**Kick-off memo: wire laundry hamper on casters**

Household retailers are asking us for a wire laundry hamper for small flats. The user fills it in the bathroom, pushes it by the rim to the washing machine, and stores it flat until the next wash. Plan for 50,000 a year.

What it must do:

- Hold at least 55 litres and 12 kg of damp laundry, including when the load is heaped to one side.
- Have its rim no higher than 700 mm, so that a user can reach the bottom.
- Stand within 550 x 400 mm, with the casters turned any way.
- Keep small clothes in: no opening in the walls may pass a 65 mm ball.
- Weigh no more than 2.5 kg empty.
- Open and fold as one piece, by one person, with no tool and no loose parts. No hand force above 30 N.
- Folded, with the casters off, fit within 650 x 500 x 55 mm, for the carton.
- Live in a damp bathroom without marking laundry with rust.

It runs on the swivel casters that we already buy: M6 x 1 stem, 12 mm long, with a 10 mm hexagon; twin 30 mm wheels; 15 kg rating. The stem's seat is 37.5 mm above the ground. The wheels trail 11 mm, and the caster sweeps a 32 mm radius about its stem. The buyer may fit them once with a spanner.

The aim is a works cost of 8 euros, with casters and carton.

We are a wire-goods shop. We mould no plastics, and we have few hands at final assembly, so avoid fiddly fitting work there.

## Design

**What the loads are**

- Laundry: 12 kg, taken as 120 N on the floor, spread or heaped.
- Bulging: I treat the laundry as a liquid, which is the upper limit. The pressure at the floor is 120 N / (0.396 x 0.296 m) = 1.0 kPa. That pushes each side out with about 83 N and the front with about 110 N.
- Rolling: 140 N in all, or 35 N a caster. On an uneven floor two casters may carry 70 N each.

**Design decisions**

1. **Box size.** The wide walls are 400 mm between wire centres and 550 high, and the sides are 280 deep. The room inside is 396 x 296 x 546 mm, or 64 litres. The depth stays below the width, so that the sides can fold inward without meeting.

2. **Sides that fold in the middle.** Four rigid walls hinged at the corners could shear flat, but the pack would be 400 + 280 = 680 mm long, over the 650 limit. Panels that hook together pack well but come apart into loose pieces. So each side is two halves, 129.7 mm wide, which double up between the wide walls. The two folds stay over 130 mm apart.

3. **A post between the halves.** The grids of two folded halves face each other, and each stands 4.3 mm out of its frame's plane: 8.6 together. One hinge directly between the halves would set them only 5.15 mm apart, and they would clash. A 4 mm post with a sleeve on each side sets them 10.3 mm apart, which leaves 1.7.

4. **Hinges of strip, closed last.** Each half is a C of wire whose ends are pins, the upper one pointing down and the lower one up. It cannot rise or drop, but neither can it be threaded into closed tubes. The sleeves are therefore welded on as open U's and closed round the wire after coating. The 4.7 mm bore on 4 mm wire leaves about 0.4 between 80 micron coats.

5. **A floor that swings up into a pocket.** A lift-out floor would be a loose part. This one turns beside the rear bottom rail in three strip hinges. The rear wall's edges turn forward by 20 mm, and the raised floor stands in that pocket behind the folded halves. With a flat rear wall it would stand where the halves must go.

6. **Floor wires of two gauges.** Four bearers span 290 mm from the hinges to the front rail. At 30 N each, spread, the stress in 4 mm wire is 30 x 290 / 8 / 6.28 = 173 MPa, against a yield of about 280. A 3 mm wire would see 410. The lighter wires between them are 2.5 mm.

7. **The floor locks the walls.** Lowered, the floor frame lies 3.5 mm inside the side rails and stops them folding inward. It lies 3 mm behind the front rail, so that it drops in freely. A front catch, in one piece with the floor's middle struts, hooks over the front rail. Two side catches hook over the rails of the front halves. Fixed side hooks would strike the posts as the floor rises, so these turn back onto the floor. They are 2 mm spring wire, and their knees snap past two floor wires at an estimated 4 N.

8. **Seven columns of grid.** The widest opening is at the rear corners, where the wall turns forward: 61.6 mm between wire centres, 58.4 clear. Six columns would open it to 67.3 and pass the ball.

9. **Frame gauge.** Frames, posts and bearers use about 10.9 m of 4 mm wire. In 5 mm they would add 0.6 kg and bring the hamper to 2.7 kg, over the limit.

10. **Casters beside the uprights.** Each stem screws into a bought round weld nut, 9 x 17 mm, along the foot of an upright. No corner plate is needed. With the wheel trailing outward the lever to the upright is 6.3 + 11 = 17.3 mm. At 35 N that gives 96 MPa, and on two casters 193.

11. **Plain steel, coated.** Stainless wire would resist the damp, but it costs several times as much, and the 8 euro aim rules it out. Low-carbon wire also welds well. The aim also holds the design to three wire gauges and one strip thickness.

**Making it at 50,000 a year**

- *Frames:* 4 mm C10C wire, bent from the coil at a centre-line radius of 6 mm. The closed ones are butt welded in a straight run.
- *Posts, uprights, bearers and cross wires:* straightened and cut to length.
- *Level wires and long floor wires:* 2.5 mm, with their ends set over or turned so that they lap the frame. None butts against it.
- *Panels:* cross-wire resistance welded in fixtures. The wires lie in layers, so that electrodes reach both sides.
- *Sleeves and floor hinges:* 1 mm DC01 strip, bent to a U or an L and resistance welded on open.
- *Weld nuts:* tacked by a resistance weld, then given a 9 mm TIG fillet on each side. The thread is chased after the last weld.
- *Front catch:* 2.5 mm wire, bent from the coil.
- *Side catches:* bent with open eyes and coated before they are closed.
- *Coat:* 80 microns of black powder on each panel and post by itself, so that it reaches inside the open hinges.
- *Bought:* casters and weld nuts.

**Order of assembly**

1. Weld the rear wall, front wall, four halves, two posts and floor, with sleeves and hinges open.
2. Chase and plug the threads, then coat.
3. Lay the halves and posts in their sleeves from the rear wall forward, add the front wall, and crimp with padded jaws.
4. Lay the floor in its hinges and curl them over.
5. Close the side catches' eyes round the outer bearers, and try the fold.
6. Pack the casters beside the folded hamper. The buyer screws them in with a spanner, to 3 N m.

**Check against the brief**

- Volume: met, 64 litres.
- 12 kg spread: to be tested. The bearers hold by the sum above, but the bottom rails that carry them are not worked out. Alone, the front one would see about 495 MPa, so the relief from the wall's grid must be calculated, or the rail stiffened, before release.
- 12 kg heaped at one side: to be tested. I estimate 278 MPa, which leaves no reserve; if two bearers take it all, 60 N each, they see 346 and yield. The bearers must go to 5 mm wire, which would see 177, and the side catches' 4.7 mm eyes must be widened to suit.
- Rim: met, 593 mm.
- Standing space: met, about 477 x 344 mm with all casters turned outward.
- 65 mm ball: met, 58.4 mm.
- Mass: met, about 2.06 kg.
- One piece, no tool: met. The rear casters must first be turned to point backward, and the front ones forward.
- One person: to be tested. The raised floor leans less than 1 degree past upright, and wants a steadying hand until the folded halves shut it in.
- 30 N: met at the floor (a 0.4 kg panel lifted at its edge, 2 N). The side catches, at an estimated 4 N, and folding the walls are to be tested.
- Folded size: 556 x 422 mm, met. Thickness: met in the carton, 52.4 mm with the floor held upright, which leaves 55 - 52.4 = 2.6. With the floor leaning on its stop it is 55.3, because the side hooks stand out behind; but the floor swings freely in its pocket, so the carton's wall presses the hooks in by the 0.3 mm that is too much.
- Rust: to be tested, above all where coated strip is crimped.
- Little fitting work: not shown. Final assembly closes 16 sleeves, 3 hinges and 4 eyes, so the crimping fixture has to be designed and timed.
- Cost: not costed; the 8 euros need prices for wire, labour, casters and carton.

Weak spots that stay open:

- The front catch would see about 147 MPa if its whole 45 N came at the hook's tip, and needs a test.
- The side catches and the halves have still to be worked out against the 83 N bulge.
- The floor frame and side rails overlap by only 1.8 mm in height, so an inward push needs a test, after the side rails are raised 2 mm to overlap by 3.8.
- With the floor up, nothing stops a side at straight; the hand brings it back.
- At a caster the frame wire may yield from about 1.8 N m, if it takes the torque in bending alone, so the 3 N m limit needs a test. A buyer with a plain spanner can pass it. The foot needs a brace from the weld nut to the bottom rail.

design.py (build123d, millimetres) builds the pieces and their assembly, and ends with product, the parts list, where each made piece names the folder of its shop programs. Its other words: bodies: what moves as one, the first standing still; joins: how the copies of a body hold; joints: a tree, each at 0 in the pose drawn; stops: copies that meet at the end of a range; loops: pins that close a linkage; rolls: how it runs on the floor; order: each copy with the way it comes from, and how far; show: about six seconds of the product at work; along: threaded on before the wire is fixed; carries: the load of its use; yearly: how many are made in a year; spec: the ratings, loads, sizes and flows of such a product; turn: leaves its place by turning.

FILE: design.py
"""Folding wire laundry hamper on casters.

To fold it: snap the two side catches over, raise the floor into the pocket of the rear wall, turn the
rear casters to point backward (or unscrew all four, as in the carton), and push both posts inward.
"""
from math import asin, atan, degrees, radians, tan

from build123d import *


# Wire. The sizes of panels run between the wires' centres.
FRAME_D = 4
GRID_D = 2.5
BEND = 1.5  # centre-line radius, in wire diameters
OVERHANG = 2  # of a grid wire's end, past the centre of the last wire that it crosses
SETDOWN = 0.2
TOUCH = (FRAME_D + GRID_D) / 2
LAP = TOUCH - SETDOWN  # from a frame's plane to the wires that are welded on it
FLUSH = TOUCH - GRID_D  # and to the wires under those, whose ends are set over to lap the frame too

# Wide walls
WIDTH = 400
HEIGHT = 550
DEPTH = 280  # between the front and rear uprights
RETURN = 20
SPLAY = tan(asin(LAP / (RETURN + FLUSH)))  # the rear level wires turn a little short of square, to lap the uprights
RAIL_Z = 41
COLUMNS = 7
ROWS = 5

# Hinges. Each panel is coated by itself, with its sleeves still open; they are closed round the coated wires.
STRIP_T = 1
HINGE_PLAY = 0.7  # 0.4 is left between the coats
SLEEVE_BORE = FRAME_D + HINGE_PLAY
SLEEVE_R = SLEEVE_BORE / 2 + STRIP_T
SLEEVE_L = 25
SLEEVE_SEAM = 0.2
SLEEVE_INSET = 5  # from a side rail, whose bends keep the half from rising or dropping
KNUCKLE = SLEEVE_R + FRAME_D / 2 - SETDOWN  # from a sleeve's axis to the wire that it is welded on
LEAF_REACH = 10  # from the rear rail to the floor's pivot
LEAF_L = 12
LEAF_CURL = 300  # degrees

# Side halves
SIDE_H = 552
SIDE_W = DEPTH / 2 - 2 * KNUCKLE
SIDE_Z = RAIL_Z + HEIGHT - SIDE_H / 2  # flush with the wide walls at the rim
SIDE_EDGE = 15  # from the corner pins to the first upright
SIDE_UPRIGHTS = (SIDE_EDGE, (SIDE_EDGE + SIDE_W) / 2)
PIN_L = 28
POST_L = SIDE_H - 2 * SLEEVE_INSET

# Floor
FLOOR_W = 385
FLOOR_FRONT = 7  # 3 clear of the front rail, for the coat and the scatter of the walls' bends and welds
FLOOR_Z = RAIL_Z + SETDOWN  # its bearers lie on the front rail
PIVOT_Y = DEPTH + RETURN - LEAF_REACH
LANDING = 4.5  # of the bearers, past the crown of the front rail
FLOOR_COLUMNS = 10
FLOOR_ROWS = 6
CROSS_PITCH = FLOOR_W / FLOOR_COLUMNS
LONG_PITCH = (PIVOT_Y - FLOOR_FRONT) / FLOOR_ROWS
OUTER_X = FLOOR_W / 2 - CROSS_PITCH  # the outer cross wires are bearers, of frame gauge
BEARER_GAP = 2  # to the outer hinges; the middle hinge locates the floor, between the front catch's legs
HINGE_PITCH = OUTER_X + (FRAME_D + SLEEVE_L) / 2 + BEARER_GAP

# Front catch
FRONT_CATCH_W = 30
HOOK_DROP = 10
HOOK_PLAY = 1.2

# Side catches. Their hooks reach past the posts and the rear uprights, so that the floor can rise only when
# they are turned back. Each turns on an outer bearer, and lies between two long wires, which brace its legs.
SIDE_CATCH_D = 2
SIDE_CATCH_W = 18
SIDE_CATCH_L = 51
EYE_R = (SLEEVE_BORE + SIDE_CATCH_D) / 2  # of the eyes and the other bends
EYE_CURL = 290  # degrees
SLOT_W = 25  # between the two long wires
KNEE = 25  # from the eye to a knee in each leg
SNAP = 0.8  # the knees spring in so far, and snap under the long wires: about 4 N at the hook
HOOK_RAKE = 8  # degrees past square, so that a bulging side draws its catch shut
WAIST = 7.5  # from the eye down to where the lead-in starts, below the side rail
HOOK_FLARE = 4  # outward and down: this lead-in draws in a post that stands 7 out
SIDE_CATCH_Y = FLOOR_FRONT + 2 * LONG_PITCH + SLOT_W / 2
BEARER_RISE = FRAME_D - SETDOWN
LEG_RUN = CROSS_PITCH - KNEE  # from the knee, each leg rises to lie on the floor frame
LEG_SLOPE = tan(asin((FRAME_D + SIDE_CATCH_D) / 2 / LEG_RUN) - atan((BEARER_RISE - EYE_R) / LEG_RUN))
HOOK_TOP = LEG_SLOPE * (SIDE_CATCH_L - KNEE) - EYE_R
WAIST_L = SIDE_CATCH_L - (HOOK_TOP + WAIST) * tan(radians(HOOK_RAKE))

# Casters
THREAD_D = 6  # M6 x 1 caster stem
THREAD_PITCH = 1
THREAD_L = 12
BOSS_D = 9
BOSS_L = 17
BOSS_CHAMFER = 0.3
BOSS_Z = 37.5
BOSS_REACH = (BOSS_D + FRAME_D) / 2 - SETDOWN  # each boss lies along the foot of an upright
BOSS_X = WIDTH / 2 + BOSS_REACH
FILLET_SPAN = 3.5  # over the two fillet welds of a boss: they stay below the wire's crown, which takes the sleeve
FILLET_L = 9
FILLET_BITE = 0.1  # into the wire
HEX_AF = 10
HEX_H = 3.5
JOURNAL_D = 5
JOURNAL_L = 14
NECK_D = 10.5
TRAIL = 11
WHEEL_D = 30
WHEEL_W = 9
WHEEL_EDGE = 1
AXLE_D = 4
HOOD_D = 34.5
HOOD_T = 1.5
HOOD_Z = 7.5  # its lower edge
CASTER_W = 30
CASTER_PLAY = 0.2


def spaced(count, pitch):
    return [(i - (count - 1) / 2) * pitch for i in range(count)]


def left_and_right(corners):
    return corners + [(-x, y, z) for x, y, z in reversed(corners)]


def top_and_bottom(corners):
    return corners + [(x, y, -z) for x, y, z in reversed(corners)]


def set_end(last, frame, lap):
    """The end of a wire and the slight bend past its last crossing, as (along it, off the frame's plane)."""
    bend = last + GRID_D
    return [(frame + OVERHANG, lap + (lap - FLUSH) * OVERHANG / (frame - bend)), (bend, FLUSH)]


COLUMN_X = spaced(COLUMNS - 1, WIDTH / COLUMNS)
ROW_Z = spaced(ROWS - 1, HEIGHT / ROWS)

# The ends and corners of each wire's centre line
FRONT_FRAME = left_and_right([(WIDTH / 2, 0, 0), (WIDTH / 2, 0, HEIGHT)])
REAR_FRAME = left_and_right([(WIDTH / 2, y, z) for y, z in [(0, 0), (-RETURN, 0), (-RETURN, HEIGHT), (0, HEIGHT)]])
SIDE_FRAME = top_and_bottom([(0, 0, SIDE_H / 2 - PIN_L), (0, 0, SIDE_H / 2), (0, SIDE_W, SIDE_H / 2)])
FLOOR_FRAME = left_and_right([(FLOOR_W / 2, PIVOT_Y, 0), (FLOOR_W / 2, FLOOR_FRONT, 0)])
POST = top_and_bottom([(0, 0, POST_L / 2)])
WALL_UPRIGHT = [(0, 0, -OVERHANG), (0, 0, HEIGHT + OVERHANG)]
SIDE_UPRIGHT = top_and_bottom([(0, 0, SIDE_H / 2 + OVERHANG)])
FRONT_LEVEL_WIRE = left_and_right([(x, -off, 0) for x, off in set_end(COLUMN_X[-1], WIDTH / 2, LAP)])
REAR_LEVEL_WIRE = left_and_right([(WIDTH / 2 + SPLAY * (FLUSH - y), y, 0) for y in (-RETURN - OVERHANG, FLUSH)])
SIDE_LEVEL_WIRE = [(-off, y, 0) for y, off in  # it laps the inner side, where the post doesn't come
                   set_end(SIDE_UPRIGHTS[1], SIDE_W, -LAP) + [(SIDE_UPRIGHTS[0] - OVERHANG, FLUSH)]]
FLOOR_CROSS_WIRE = [(0, FLOOR_FRONT - OVERHANG, 0), (0, PIVOT_Y + OVERHANG, 0)]
FLOOR_BEARER = [(0, -LANDING, 0), (0, PIVOT_Y + OVERHANG, 0)]
FLOOR_LONG_WIRE = left_and_right([(x, 0, off) for x, off in set_end(OUTER_X, FLOOR_W / 2, LAP)])
FRONT_CATCH = left_and_right([(FRONT_CATCH_W / 2, y, z) for y, z in
                              [(PIVOT_Y + OVERHANG, 0), (-TOUCH - HOOK_PLAY, 0), (-TOUCH - HOOK_PLAY, -HOOK_DROP)]])
SIDE_CATCH = left_and_right([
    (SIDE_CATCH_W / 2, 0, -EYE_R),
    ((SLOT_W - GRID_D - SIDE_CATCH_D) / 2 + SNAP, -KNEE, -EYE_R),
    (SIDE_CATCH_W / 2, -SIDE_CATCH_L, HOOK_TOP),
    (SIDE_CATCH_W / 2, -WAIST_L, -WAIST),
    (SIDE_CATCH_W / 2, -WAIST_L - HOOK_FLARE, -WAIST - HOOK_FLARE)])


def bent_wire(corners, d, close=False):
    with BuildPart() as wire:
        with BuildLine() as path:
            FilletPolyline(corners, radius=BEND * d, close=close)
        with BuildSketch(Plane(path.wire() @ 0, z_dir=path.wire() % 0)):
            Circle(d / 2)
        sweep(path=path.wire())
    return wire.part


def straight_wire(ends, d):
    start, end = map(Vector, ends)
    with BuildPart() as wire:
        with BuildSketch(Plane(start, z_dir=end - start)):
            Circle(d / 2)
        extrude(amount=(end - start).length)
    return wire.part


def make_front_frame():
    """A rectangle, closed by a butt weld."""
    return bent_wire(FRONT_FRAME, FRAME_D, close=True)


def make_rear_frame():
    """Closed by a butt weld. Its edges turn forward and make a pocket for the raised floor."""
    return bent_wire(REAR_FRAME, FRAME_D, close=True)


def make_side_frame():
    """A C whose ends are the pins of a corner hinge."""
    return bent_wire(SIDE_FRAME, FRAME_D)


def make_floor_frame():
    """Closed by a butt weld. Lowered, it keeps the sides from folding inward."""
    return bent_wire(FLOOR_FRAME, FRAME_D, close=True)


def make_post():
    """It carries the four sleeves in which the two halves of a side turn."""
    return straight_wire(POST, FRAME_D)


def make_wall_upright():
    return straight_wire(WALL_UPRIGHT, GRID_D)


def make_side_upright():
    return straight_wire(SIDE_UPRIGHT, GRID_D)


def make_front_level_wire():
    return bent_wire(FRONT_LEVEL_WIRE, GRID_D)


def make_rear_level_wire():
    return bent_wire(REAR_LEVEL_WIRE, GRID_D)


def make_side_level_wire():
    return bent_wire(SIDE_LEVEL_WIRE, GRID_D)


def make_floor_cross_wire():
    return straight_wire(FLOOR_CROSS_WIRE, GRID_D)


def make_floor_bearer():
    """A cross wire of frame gauge, whose end lands on the front rail."""
    return straight_wire(FLOOR_BEARER, FRAME_D)


def make_floor_long_wire():
    return bent_wire(FLOOR_LONG_WIRE, GRID_D)


def make_front_catch():
    """The floor's two middle struts, in one with the loop that hooks over the front rail."""
    return bent_wire(FRONT_CATCH, GRID_D)


def make_side_catch(curl=EYE_CURL, tail=0):
    """A loop that hooks over a side rail and keeps the side from bulging.

    Its ends are curled round a bearer; until then they are open, with less curl and a straight tail.
    """
    radius = Vector(0, 0, -EYE_R)
    with BuildPart() as catch:
        with BuildLine() as path:
            loop = FilletPolyline(SIDE_CATCH, radius=EYE_R)
            for end, way in [(loop @ 0, -(loop % 0)), (loop @ 1, loop % 1)]:
                eye = TangentArc(end, end - radius + radius.rotate(Axis((0, 0, 0), radius.cross(way)), curl), tangent=way)
                if tail:
                    Line(eye @ 1, eye @ 1 + (eye % 1) * tail)
        with BuildSketch(Plane(path.wire() @ 0, z_dir=path.wire() % 0)):
            Circle(SIDE_CATCH_D / 2)
        sweep(path=path.wire())
    return catch.part


def make_sleeve():
    """Strip that is welded on as a U and closed round a wire; the seam faces +y, away from the weld."""
    with BuildPart() as sleeve:
        with BuildSketch():
            Circle(SLEEVE_R)
            Circle(SLEEVE_BORE / 2, mode=Mode.SUBTRACT)
            Rectangle(SLEEVE_SEAM, SLEEVE_BORE, align=(Align.CENTER, Align.MIN), mode=Mode.SUBTRACT)
        extrude(amount=SLEEVE_L / 2, both=True)
    return sleeve.part


def make_floor_hinge():
    """A leaf that is welded under the rear rail. The floor frame lies on it, and its end is curled over."""
    with BuildPart() as hinge:
        with BuildSketch(Plane.XZ) as section:
            with Locations((STRIP_T / 2 - SLEEVE_R, 0)):
                Rectangle(STRIP_T, SLEEVE_L)
        revolve(axis=Axis.Z, revolution_arc=LEAF_CURL)
        extrude(section.sketch, amount=-LEAF_L)
    return hinge.part


def make_boss():
    """A round weld nut, M6 through, as welded to an upright on its +x side."""
    with BuildPart() as boss:
        with BuildSketch():
            Circle(BOSS_D / 2)
            Circle(THREAD_D / 2, mode=Mode.SUBTRACT)
        extrude(amount=BOSS_L)
        chamfer(boss.edges().filter_by(GeomType.CIRCLE), BOSS_CHAMFER)
        # The nut is bought plain; the fillet weld on each side is drawn with it
        with BuildSketch(Plane.XY.offset(BOSS_L - BOSS_CHAMFER)):
            Rectangle(BOSS_REACH, FILLET_SPAN, align=(Align.MIN, Align.CENTER))
            Circle(BOSS_D / 2 - BOSS_CHAMFER, mode=Mode.SUBTRACT)
            with Locations((BOSS_REACH, 0)):
                Circle(FRAME_D / 2 - FILLET_BITE, mode=Mode.SUBTRACT)
        extrude(amount=-FILLET_L)
    return boss.part


def make_caster_stem():
    with BuildPart() as stem:
        with BuildSketch(Plane.XY.offset(BOSS_Z)):
            RegularPolygon(HEX_AF / 2, 6, major_radius=False)
        extrude(amount=-HEX_H)
        with BuildSketch(Plane.XY.offset(BOSS_Z)):
            Circle(THREAD_D / 2)
        extrude(amount=THREAD_L)
        with BuildSketch(Plane.XY.offset(BOSS_Z - HEX_H)):
            Circle((JOURNAL_D - CASTER_PLAY) / 2)
        extrude(amount=-JOURNAL_L)
    return stem.part


def make_caster_body():
    """The hood, the web between the wheels, and the neck that swivels on the stem."""
    middle = Plane.YZ.shift_origin((0, -TRAIL, WHEEL_D / 2))
    top = Plane.XY.offset(BOSS_Z - HEX_H)
    with BuildPart() as body:
        with BuildSketch(middle):
            Circle(HOOD_D / 2)
            Circle(HOOD_D / 2 - HOOD_T, mode=Mode.SUBTRACT)
        extrude(amount=CASTER_W / 2, both=True)
        with BuildSketch(middle):
            Circle(HOOD_D / 2 - HOOD_T)
        extrude(amount=NECK_D / 2 - HOOD_T, both=True)
        split(bisect_by=Plane.XY.offset(HOOD_Z))
        with BuildSketch(top.offset(-CASTER_PLAY)):
            Circle(NECK_D / 2)
        extrude(amount=-JOURNAL_L - HOOD_T)
        with BuildSketch(top):
            Circle(JOURNAL_D / 2)
        extrude(amount=-JOURNAL_L, mode=Mode.SUBTRACT)
        with Locations(middle):
            Hole(AXLE_D / 2)
    return body.part


def make_caster_wheels():
    """Twin wheels on their axle."""
    with BuildPart() as wheels:
        with BuildSketch(Plane.YZ.offset(CASTER_W / 2)):
            Circle(WHEEL_D / 2)
        extrude(amount=-WHEEL_W)
        fillet(wheels.edges().filter_by(GeomType.CIRCLE), WHEEL_EDGE)
        with BuildSketch(Plane.YZ):
            Circle((AXLE_D - CASTER_PLAY) / 2)
        extrude(amount=CASTER_W / 2 - WHEEL_W)
        mirror(about=Plane.YZ)
    return wheels.part


# Places
BEARER_X = [-OUTER_X, -CROSS_PITCH, CROSS_PITCH, OUTER_X]  # the front catch lies between the inner two
CROSS_X = [x for x in spaced(FLOOR_COLUMNS - 1, CROSS_PITCH) if CROSS_PITCH < abs(x) < OUTER_X]
LONG_Y = sorted([FLOOR_FRONT + row * LONG_PITCH for row in range(1, FLOOR_ROWS)] + [SIDE_CATCH_Y + SLOT_W / 2])
FRONT = Pos(0, 0, RAIL_Z)
REAR = Pos(0, DEPTH + RETURN, RAIL_Z)
FLOOR = Pos(0, 0, FLOOR_Z)
HALVES = {
    "left rear": Pos(-WIDTH / 2, DEPTH - KNUCKLE, SIDE_Z) * Rot(X=180),
    "left front": Pos(-WIDTH / 2, KNUCKLE, SIDE_Z),
    "right rear": Pos(WIDTH / 2, DEPTH - KNUCKLE, SIDE_Z) * Rot(Z=180),
    "right front": Pos(WIDTH / 2, KNUCKLE, SIDE_Z) * Rot(Y=180),
}
SLEEVES = [Pos(0, y, z) * Rot(Z=turn) for y, turn in [(0, 0), (SIDE_W, 180)] for z in spaced(2, POST_L - SLEEVE_L)]
CATCHES = [Pos(side * OUTER_X, SIDE_CATCH_Y, FLOOR_Z + BEARER_RISE) * Rot(Z=side * 90) for side in (-1, 1)]
CASTERS = [(x, y) for y in (0, DEPTH) for x in (-BOSS_X, BOSS_X)]
LEAF_TILT = degrees(asin((HINGE_PLAY / 2) / LEAF_REACH))  # up to the rear rail

# Travels, in degrees
CATCH_OPEN = 178.9  # onto the next cross wire
FLOOR_UP = 90.9  # against the rear wall; the hand holds it there until the folded halves shut it in
FOLD = 90
OUTWARD = -76  # a half meets a boss
FRONT_SWING = [OUTWARD, FOLD]  # to the front wall
REAR_SWING = [OUTWARD, 94]  # to the raised floor
POST_SWING = [-35, 150]  # each way until the level wires meet the post

if __name__ == "__main__":
    wall_upright, side_upright = make_wall_upright(), make_side_upright()
    front_level, rear_level, side_level = make_front_level_wire(), make_rear_level_wire(), make_side_level_wire()
    cross_wire, bearer, long_wire = make_floor_cross_wire(), make_floor_bearer(), make_floor_long_wire()
    side_frame, post, sleeve = make_side_frame(), make_post(), make_sleeve()
    side_catch, floor_hinge = make_side_catch(), make_floor_hinge()
    boss, stem, body, wheels = make_boss(), make_caster_stem(), make_caster_body(), make_caster_wheels()
    assembly = Compound(children=[
        FRONT * make_front_frame(),  # Front frame-1
        REAR * make_rear_frame(),  # Rear frame-1
        *[FRONT * Pos(x, -LAP, 0) * wall_upright for x in COLUMN_X],  # Wall upright
        *[REAR * Pos(x, LAP, 0) * wall_upright for x in COLUMN_X],  # Wall upright
        *[FRONT * Pos(0, 0, HEIGHT / 2 + z) * front_level for z in ROW_Z],  # Front level wire
        *[REAR * Pos(0, 0, HEIGHT / 2 + z) * rear_level for z in ROW_Z],  # Rear level wire
        *[half * side_frame for half in HALVES.values()],  # Side frame
        *[half * Pos(-LAP, y, 0) * side_upright for half in HALVES.values() for y in SIDE_UPRIGHTS],  # Side upright
        *[half * Pos(0, 0, z) * side_level for half in HALVES.values() for z in ROW_Z],  # Side level wire
        *[half * place * sleeve for half in HALVES.values() for place in SLEEVES],  # Sleeve
        *[Pos(x, DEPTH / 2, SIDE_Z) * post for x in spaced(2, WIDTH)],  # Post
        FLOOR * make_floor_frame(),  # Floor frame-1
        *[FLOOR * Pos(x, 0, LAP) * cross_wire for x in CROSS_X],  # Floor cross wire
        *[FLOOR * Pos(x, 0, BEARER_RISE) * bearer for x in BEARER_X],  # Floor bearer
        *[FLOOR * Pos(0, y, 0) * long_wire for y in LONG_Y],  # Floor long wire
        FLOOR * Pos(0, 0, LAP) * make_front_catch(),  # Front catch-1
        *[place * side_catch for place in CATCHES],  # Side catch
        *[FLOOR * Pos(x, PIVOT_Y, 0) * Rot(LEAF_TILT, -90, 0) * floor_hinge for x in spaced(3, HINGE_PITCH)],  # Floor hinge
        *[Pos(x, y, BOSS_Z) * Rot(Z=180 if x > 0 else 0) * boss for x, y in CASTERS],  # Boss
        *[Pos(x, y, 0) * stem for x, y in CASTERS],  # Caster stem
        *[Pos(x, y, 0) * body for x, y in CASTERS],  # Caster body
        *[Pos(x, y - TRAIL, WHEEL_D / 2) * wheels for x, y in CASTERS],  # Caster wheels
    ])


def copies(piece, count, batch=0):
    """The names in one batch of copies."""
    return [f"{piece}-{batch * count + i + 1}" for i in range(count)]


def made(names, material, **more):
    # The finish is black powder coat
    return {name: {"folder": name.lower().replace(" ", "_"), "material": material, "finish": "black paint", **more}
            for name in names}


def welds(these, those):
    return [[a, b, "weld"] for a in these for b in those]


def hinge(name, on, moves, at, axis, **more):
    return {"name": name, "type": "hinge", "on": on, "moves": moves, "at": at, "axis": axis, **more}


def put(names, way, travel=30):
    return {"put": names, "from": way, "travel": travel}


def panel_steps(name, outward, under_from=None):
    frame, under, over = PANELS[name]
    return [{"put": frame}, put(under, under_from or outward), put(over, outward)]


# Each welded panel: its frame, the wires that lie next to the frame's plane, and the wires that lie over those
PANELS = {
    "rear wall": (["Rear frame-1"], copies("Rear level wire", ROWS - 1), copies("Wall upright", COLUMNS - 1, 1)),
    "front wall": (["Front frame-1"], copies("Front level wire", ROWS - 1), copies("Wall upright", COLUMNS - 1)),
    "floor": (["Floor frame-1"], copies("Floor long wire", len(LONG_Y)),
              copies("Floor cross wire", len(CROSS_X)) + copies("Floor bearer", len(BEARER_X)) + ["Front catch-1"]),
    **{half: (copies("Side frame", 1, i), copies("Side level wire", ROWS - 1, i), copies("Side upright", 2, i))
       for i, half in enumerate(HALVES)},
}
# A body, one of its wires, and the sleeves, hinges and bosses on that wire
FITTINGS = [
    ("rear wall", "Rear frame-1", copies("Sleeve", 2, 0) + copies("Sleeve", 2, 4) + copies("Boss", 2, 1) + copies("Floor hinge", 3)),
    ("front wall", "Front frame-1", copies("Sleeve", 2, 2) + copies("Sleeve", 2, 6) + copies("Boss", 2)),
    ("left post", "Post-1", copies("Sleeve", 2, 1) + copies("Sleeve", 2, 3)),
    ("right post", "Post-2", copies("Sleeve", 2, 5) + copies("Sleeve", 2, 7)),
]
BODIES = {name: frame + under + over for name, (frame, under, over) in PANELS.items()}
BODIES |= {"left post": ["Post-1"], "right post": ["Post-2"], "left catch": ["Side catch-1"], "right catch": ["Side catch-2"]}
for name, _, fittings in FITTINGS:
    BODIES[name] += fittings
CASTER_WALLS = {1: "front wall", 2: "front wall", 3: "rear wall", 4: "rear wall"}
for n, wall in CASTER_WALLS.items():
    BODIES[wall] += [f"Caster stem-{n}"]
    BODIES |= {f"caster {n}": [f"Caster body-{n}"], f"wheels {n}": [f"Caster wheels-{n}"]}

WIRE_STEEL = "cold-heading steel C10C"  # bright drawn wire of grade 1010
CATCH_STEEL = "spring steel"  # hard-drawn wire
STRIP_STEEL = "steel DC01"
CASTER = "twin-wheel swivel castor 30 mm, hooded, stem M6 x 12, 15 kg"
UP, DOWN, LEFT, RIGHT, FORE, AFT = [0, 0, 1], [0, 0, -1], [-1, 0, 0], [1, 0, 0], [0, -1, 0], [0, 1, 0]
CORNER = {half: place.position for half, place in HALVES.items()}
MIDDLE = {half: (place * Pos(0, SIDE_W, 0)).position for half, place in HALVES.items()}
UNHOOKED = {"left catch": CATCH_OPEN, "right catch": CATCH_OPEN}
TRAILING = {"swivel 3": 180, "swivel 4": 180}  # the rear wheels trail outward as the walls close
READY = {**UNHOOKED, "floor": FLOOR_UP, **TRAILING}

product = {
    "name": "Folding wire laundry hamper on casters",
    "yearly": 50000,

    "pieces": {
        **made(["Front frame", "Rear frame", "Side frame", "Floor frame", "Post", "Wall upright", "Side upright",
                "Front level wire", "Rear level wire", "Side level wire", "Floor cross wire", "Floor long wire",
                "Floor bearer", "Front catch"], WIRE_STEEL),
        **made(["Side catch"], CATCH_STEEL, set=True, flexible=True),
        **made(["Sleeve", "Floor hinge"], STRIP_STEEL, set=True),
        "Boss": {"bought": "round weld nut M6, 9 x 17, unplated", "material": "mild steel S235", "finish": "black paint", "threads": [
            {"male": False, "d": THREAD_D, "pitch": THREAD_PITCH, "from": [0, 0, 0], "to": [0, 0, BOSS_L]}]},
        "Caster stem": {"bought": CASTER, "material": "steel", "finish": "zinc steel", "grams": 7, "threads": [
            {"male": True, "d": THREAD_D, "pitch": THREAD_PITCH, "from": [0, 0, BOSS_Z], "to": [0, 0, BOSS_Z + THREAD_L]}]},
        "Caster body": {"bought": CASTER, "material": "PP", "finish": "black plastic", "grams": 9},
        "Caster wheels": {"bought": CASTER, "material": "PA6", "finish": "black plastic", "grams": 10},
    },
    "bodies": BODIES,
    "joins": [
        # Cross-wire resistance welds, where the wires cross each other and where their ends lap the frame.
        # Each closed frame is also butt welded to itself, which takes no join here
        *[weld for frame, under, over in PANELS.values() for weld in welds(under + over, frame) + welds(over, under)],
        # Resistance welds along the wire, whose crown is the projection; the electrode reaches into the open sleeve.
        # That only tacks a boss: it gets a TIG fillet on each side before the sleeve goes on, and the inner one is dressed if proud
        *[weld for _, wire, fittings in FITTINGS for weld in welds(fittings, [wire])],
    ],
    "joints": [
        hinge("floor", "rear wall", "floor", [0, PIVOT_Y, FLOOR_Z], LEFT, range=[0, FLOOR_UP], after=UNHOOKED, holds_by="hand"),
        hinge("left catch", "floor", "left catch", CATCHES[0].position, AFT, range=[0, CATCH_OPEN],
              holds_by=["Side catch-1", "Floor long wire-2"]),
        hinge("right catch", "floor", "right catch", CATCHES[1].position, FORE, range=[0, CATCH_OPEN],
              holds_by=["Side catch-2", "Floor long wire-2"]),
        hinge("left rear corner", "rear wall", "left rear", CORNER["left rear"], UP, range=REAR_SWING, after=READY),
        hinge("left rear middle", "left rear", "left post", MIDDLE["left rear"], DOWN, range=POST_SWING, after=READY),
        hinge("left front middle", "left post", "left front", MIDDLE["left front"], DOWN, range=POST_SWING, after=READY),
        hinge("left front corner", "left front", "front wall", CORNER["left front"], UP, range=FRONT_SWING, after=READY),
        hinge("right rear corner", "rear wall", "right rear", CORNER["right rear"], DOWN, range=REAR_SWING, after=READY),
        hinge("right rear middle", "right rear", "right post", MIDDLE["right rear"], UP, range=POST_SWING, after=READY),
        hinge("right front middle", "right post", "right front", MIDDLE["right front"], UP, range=POST_SWING, after=READY),
        *[hinge(f"swivel {n}", CASTER_WALLS[n], f"caster {n}", [x, y, BOSS_Z - HEX_H], UP) for n, (x, y) in enumerate(CASTERS, 1)],
        *[hinge(f"axle {n}", f"caster {n}", f"wheels {n}", [x, y - TRAIL, WHEEL_D / 2], RIGHT) for n, (x, y) in enumerate(CASTERS, 1)],
    ],
    # The eighth wall hinge has the range of the other front corner
    "loops": [{"between": ["right front", "front wall"], "at": CORNER["right front"], "axis": UP}],
    "stops": [
        {"joint": "floor", "at": 0, "between": ["Front catch-1", "Front frame-1"]},
        {"joint": "floor", "at": FLOOR_UP, "between": ["Floor bearer-1", "Rear level wire-2"]},
        {"joint": "left catch", "at": 0, "between": ["Side catch-1", "Floor frame-1"]},
        {"joint": "left catch", "at": CATCH_OPEN, "between": ["Side catch-1", "Floor cross wire-1"]},
        {"joint": "right catch", "at": 0, "between": ["Side catch-2", "Floor frame-1"]},
        {"joint": "right catch", "at": CATCH_OPEN, "between": ["Side catch-2", "Floor cross wire-4"]},
    ],
    "rolls": {"along": AFT, "wheels": [[f"axle {n}", f"Caster wheels-{n}"] for n in CASTER_WALLS]},
    "order": [
        # Each panel and post is welded, with its sleeves and hinges open, and then coated.
        # After the last weld an M6 tap is run through each boss, to chase its thread, which is then plugged for the coat
        *panel_steps("rear wall", AFT), put(["Boss-3"], LEFT), put(["Boss-4"], RIGHT),
        put(copies("Sleeve", 2, 0) + copies("Sleeve", 2, 4), FORE), put(copies("Floor hinge", 3), DOWN),
        {"group": "front wall", "steps": [*panel_steps("front wall", FORE), put(["Boss-1"], LEFT), put(["Boss-2"], RIGHT),
                                          put(copies("Sleeve", 2, 2) + copies("Sleeve", 2, 6), AFT)]},
        *[{"group": half, "steps": panel_steps(half, *([LEFT, RIGHT] if "left" in half else [RIGHT, LEFT]))} for half in HALVES],
        *[{"group": post, "steps": [{"put": [wire]}, put(sleeves[:2], AFT), put(sleeves[2:], FORE)]} for post, wire, sleeves in FITTINGS[2:]],
        {"group": "floor", "steps": panel_steps("floor", UP)},
        # The coated wires are laid in the open sleeves, hinges and eyes, and a crimper with padded jaws closes them
        *[put([f"@{side} {part}"], FORE) for side in ("left", "right") for part in ("rear", "post", "front")],
        put(["@front wall"], FORE),
        {**put(["@floor"], UP, 600), "turn": {"at": [0, PIVOT_Y, FLOOR_Z], "axis": LEFT, "angle": 60}},
        *[{**put([f"Side catch-{n}"], DOWN, 70), "turn": {"at": place.position, "axis": axis, "angle": 90}}
          for n, place, axis in zip((1, 2), CATCHES, (AFT, FORE))],
        # The casters are screwed in and tightened by their hexagons to 3 N m
        *[put([f"Caster stem-{n}", f"Caster body-{n}", f"Caster wheels-{n}"], DOWN) for n in CASTER_WALLS],
    ],
    "show": [
        {"move": {"roll": 150}, "seconds": 1.2},
        {"move": {**UNHOOKED, **TRAILING}, "seconds": 1},
        {"move": {"floor": FLOOR_UP}, "seconds": 1.5},
        {"move": dict.fromkeys(["left rear corner", "left front corner", "right rear corner", "left rear middle", "right rear middle"], FOLD), "seconds": 2.3},
    ],
    "carries": [{"on": PANELS["floor"][2], "newtons": 120}],  # 12 kg of laundry
    "spec": {"size": [None, None, RAIL_Z + HEIGHT + FRAME_D / 2], "mates": [[boss, "M6"] for boss in copies("Boss", 4)]},
}
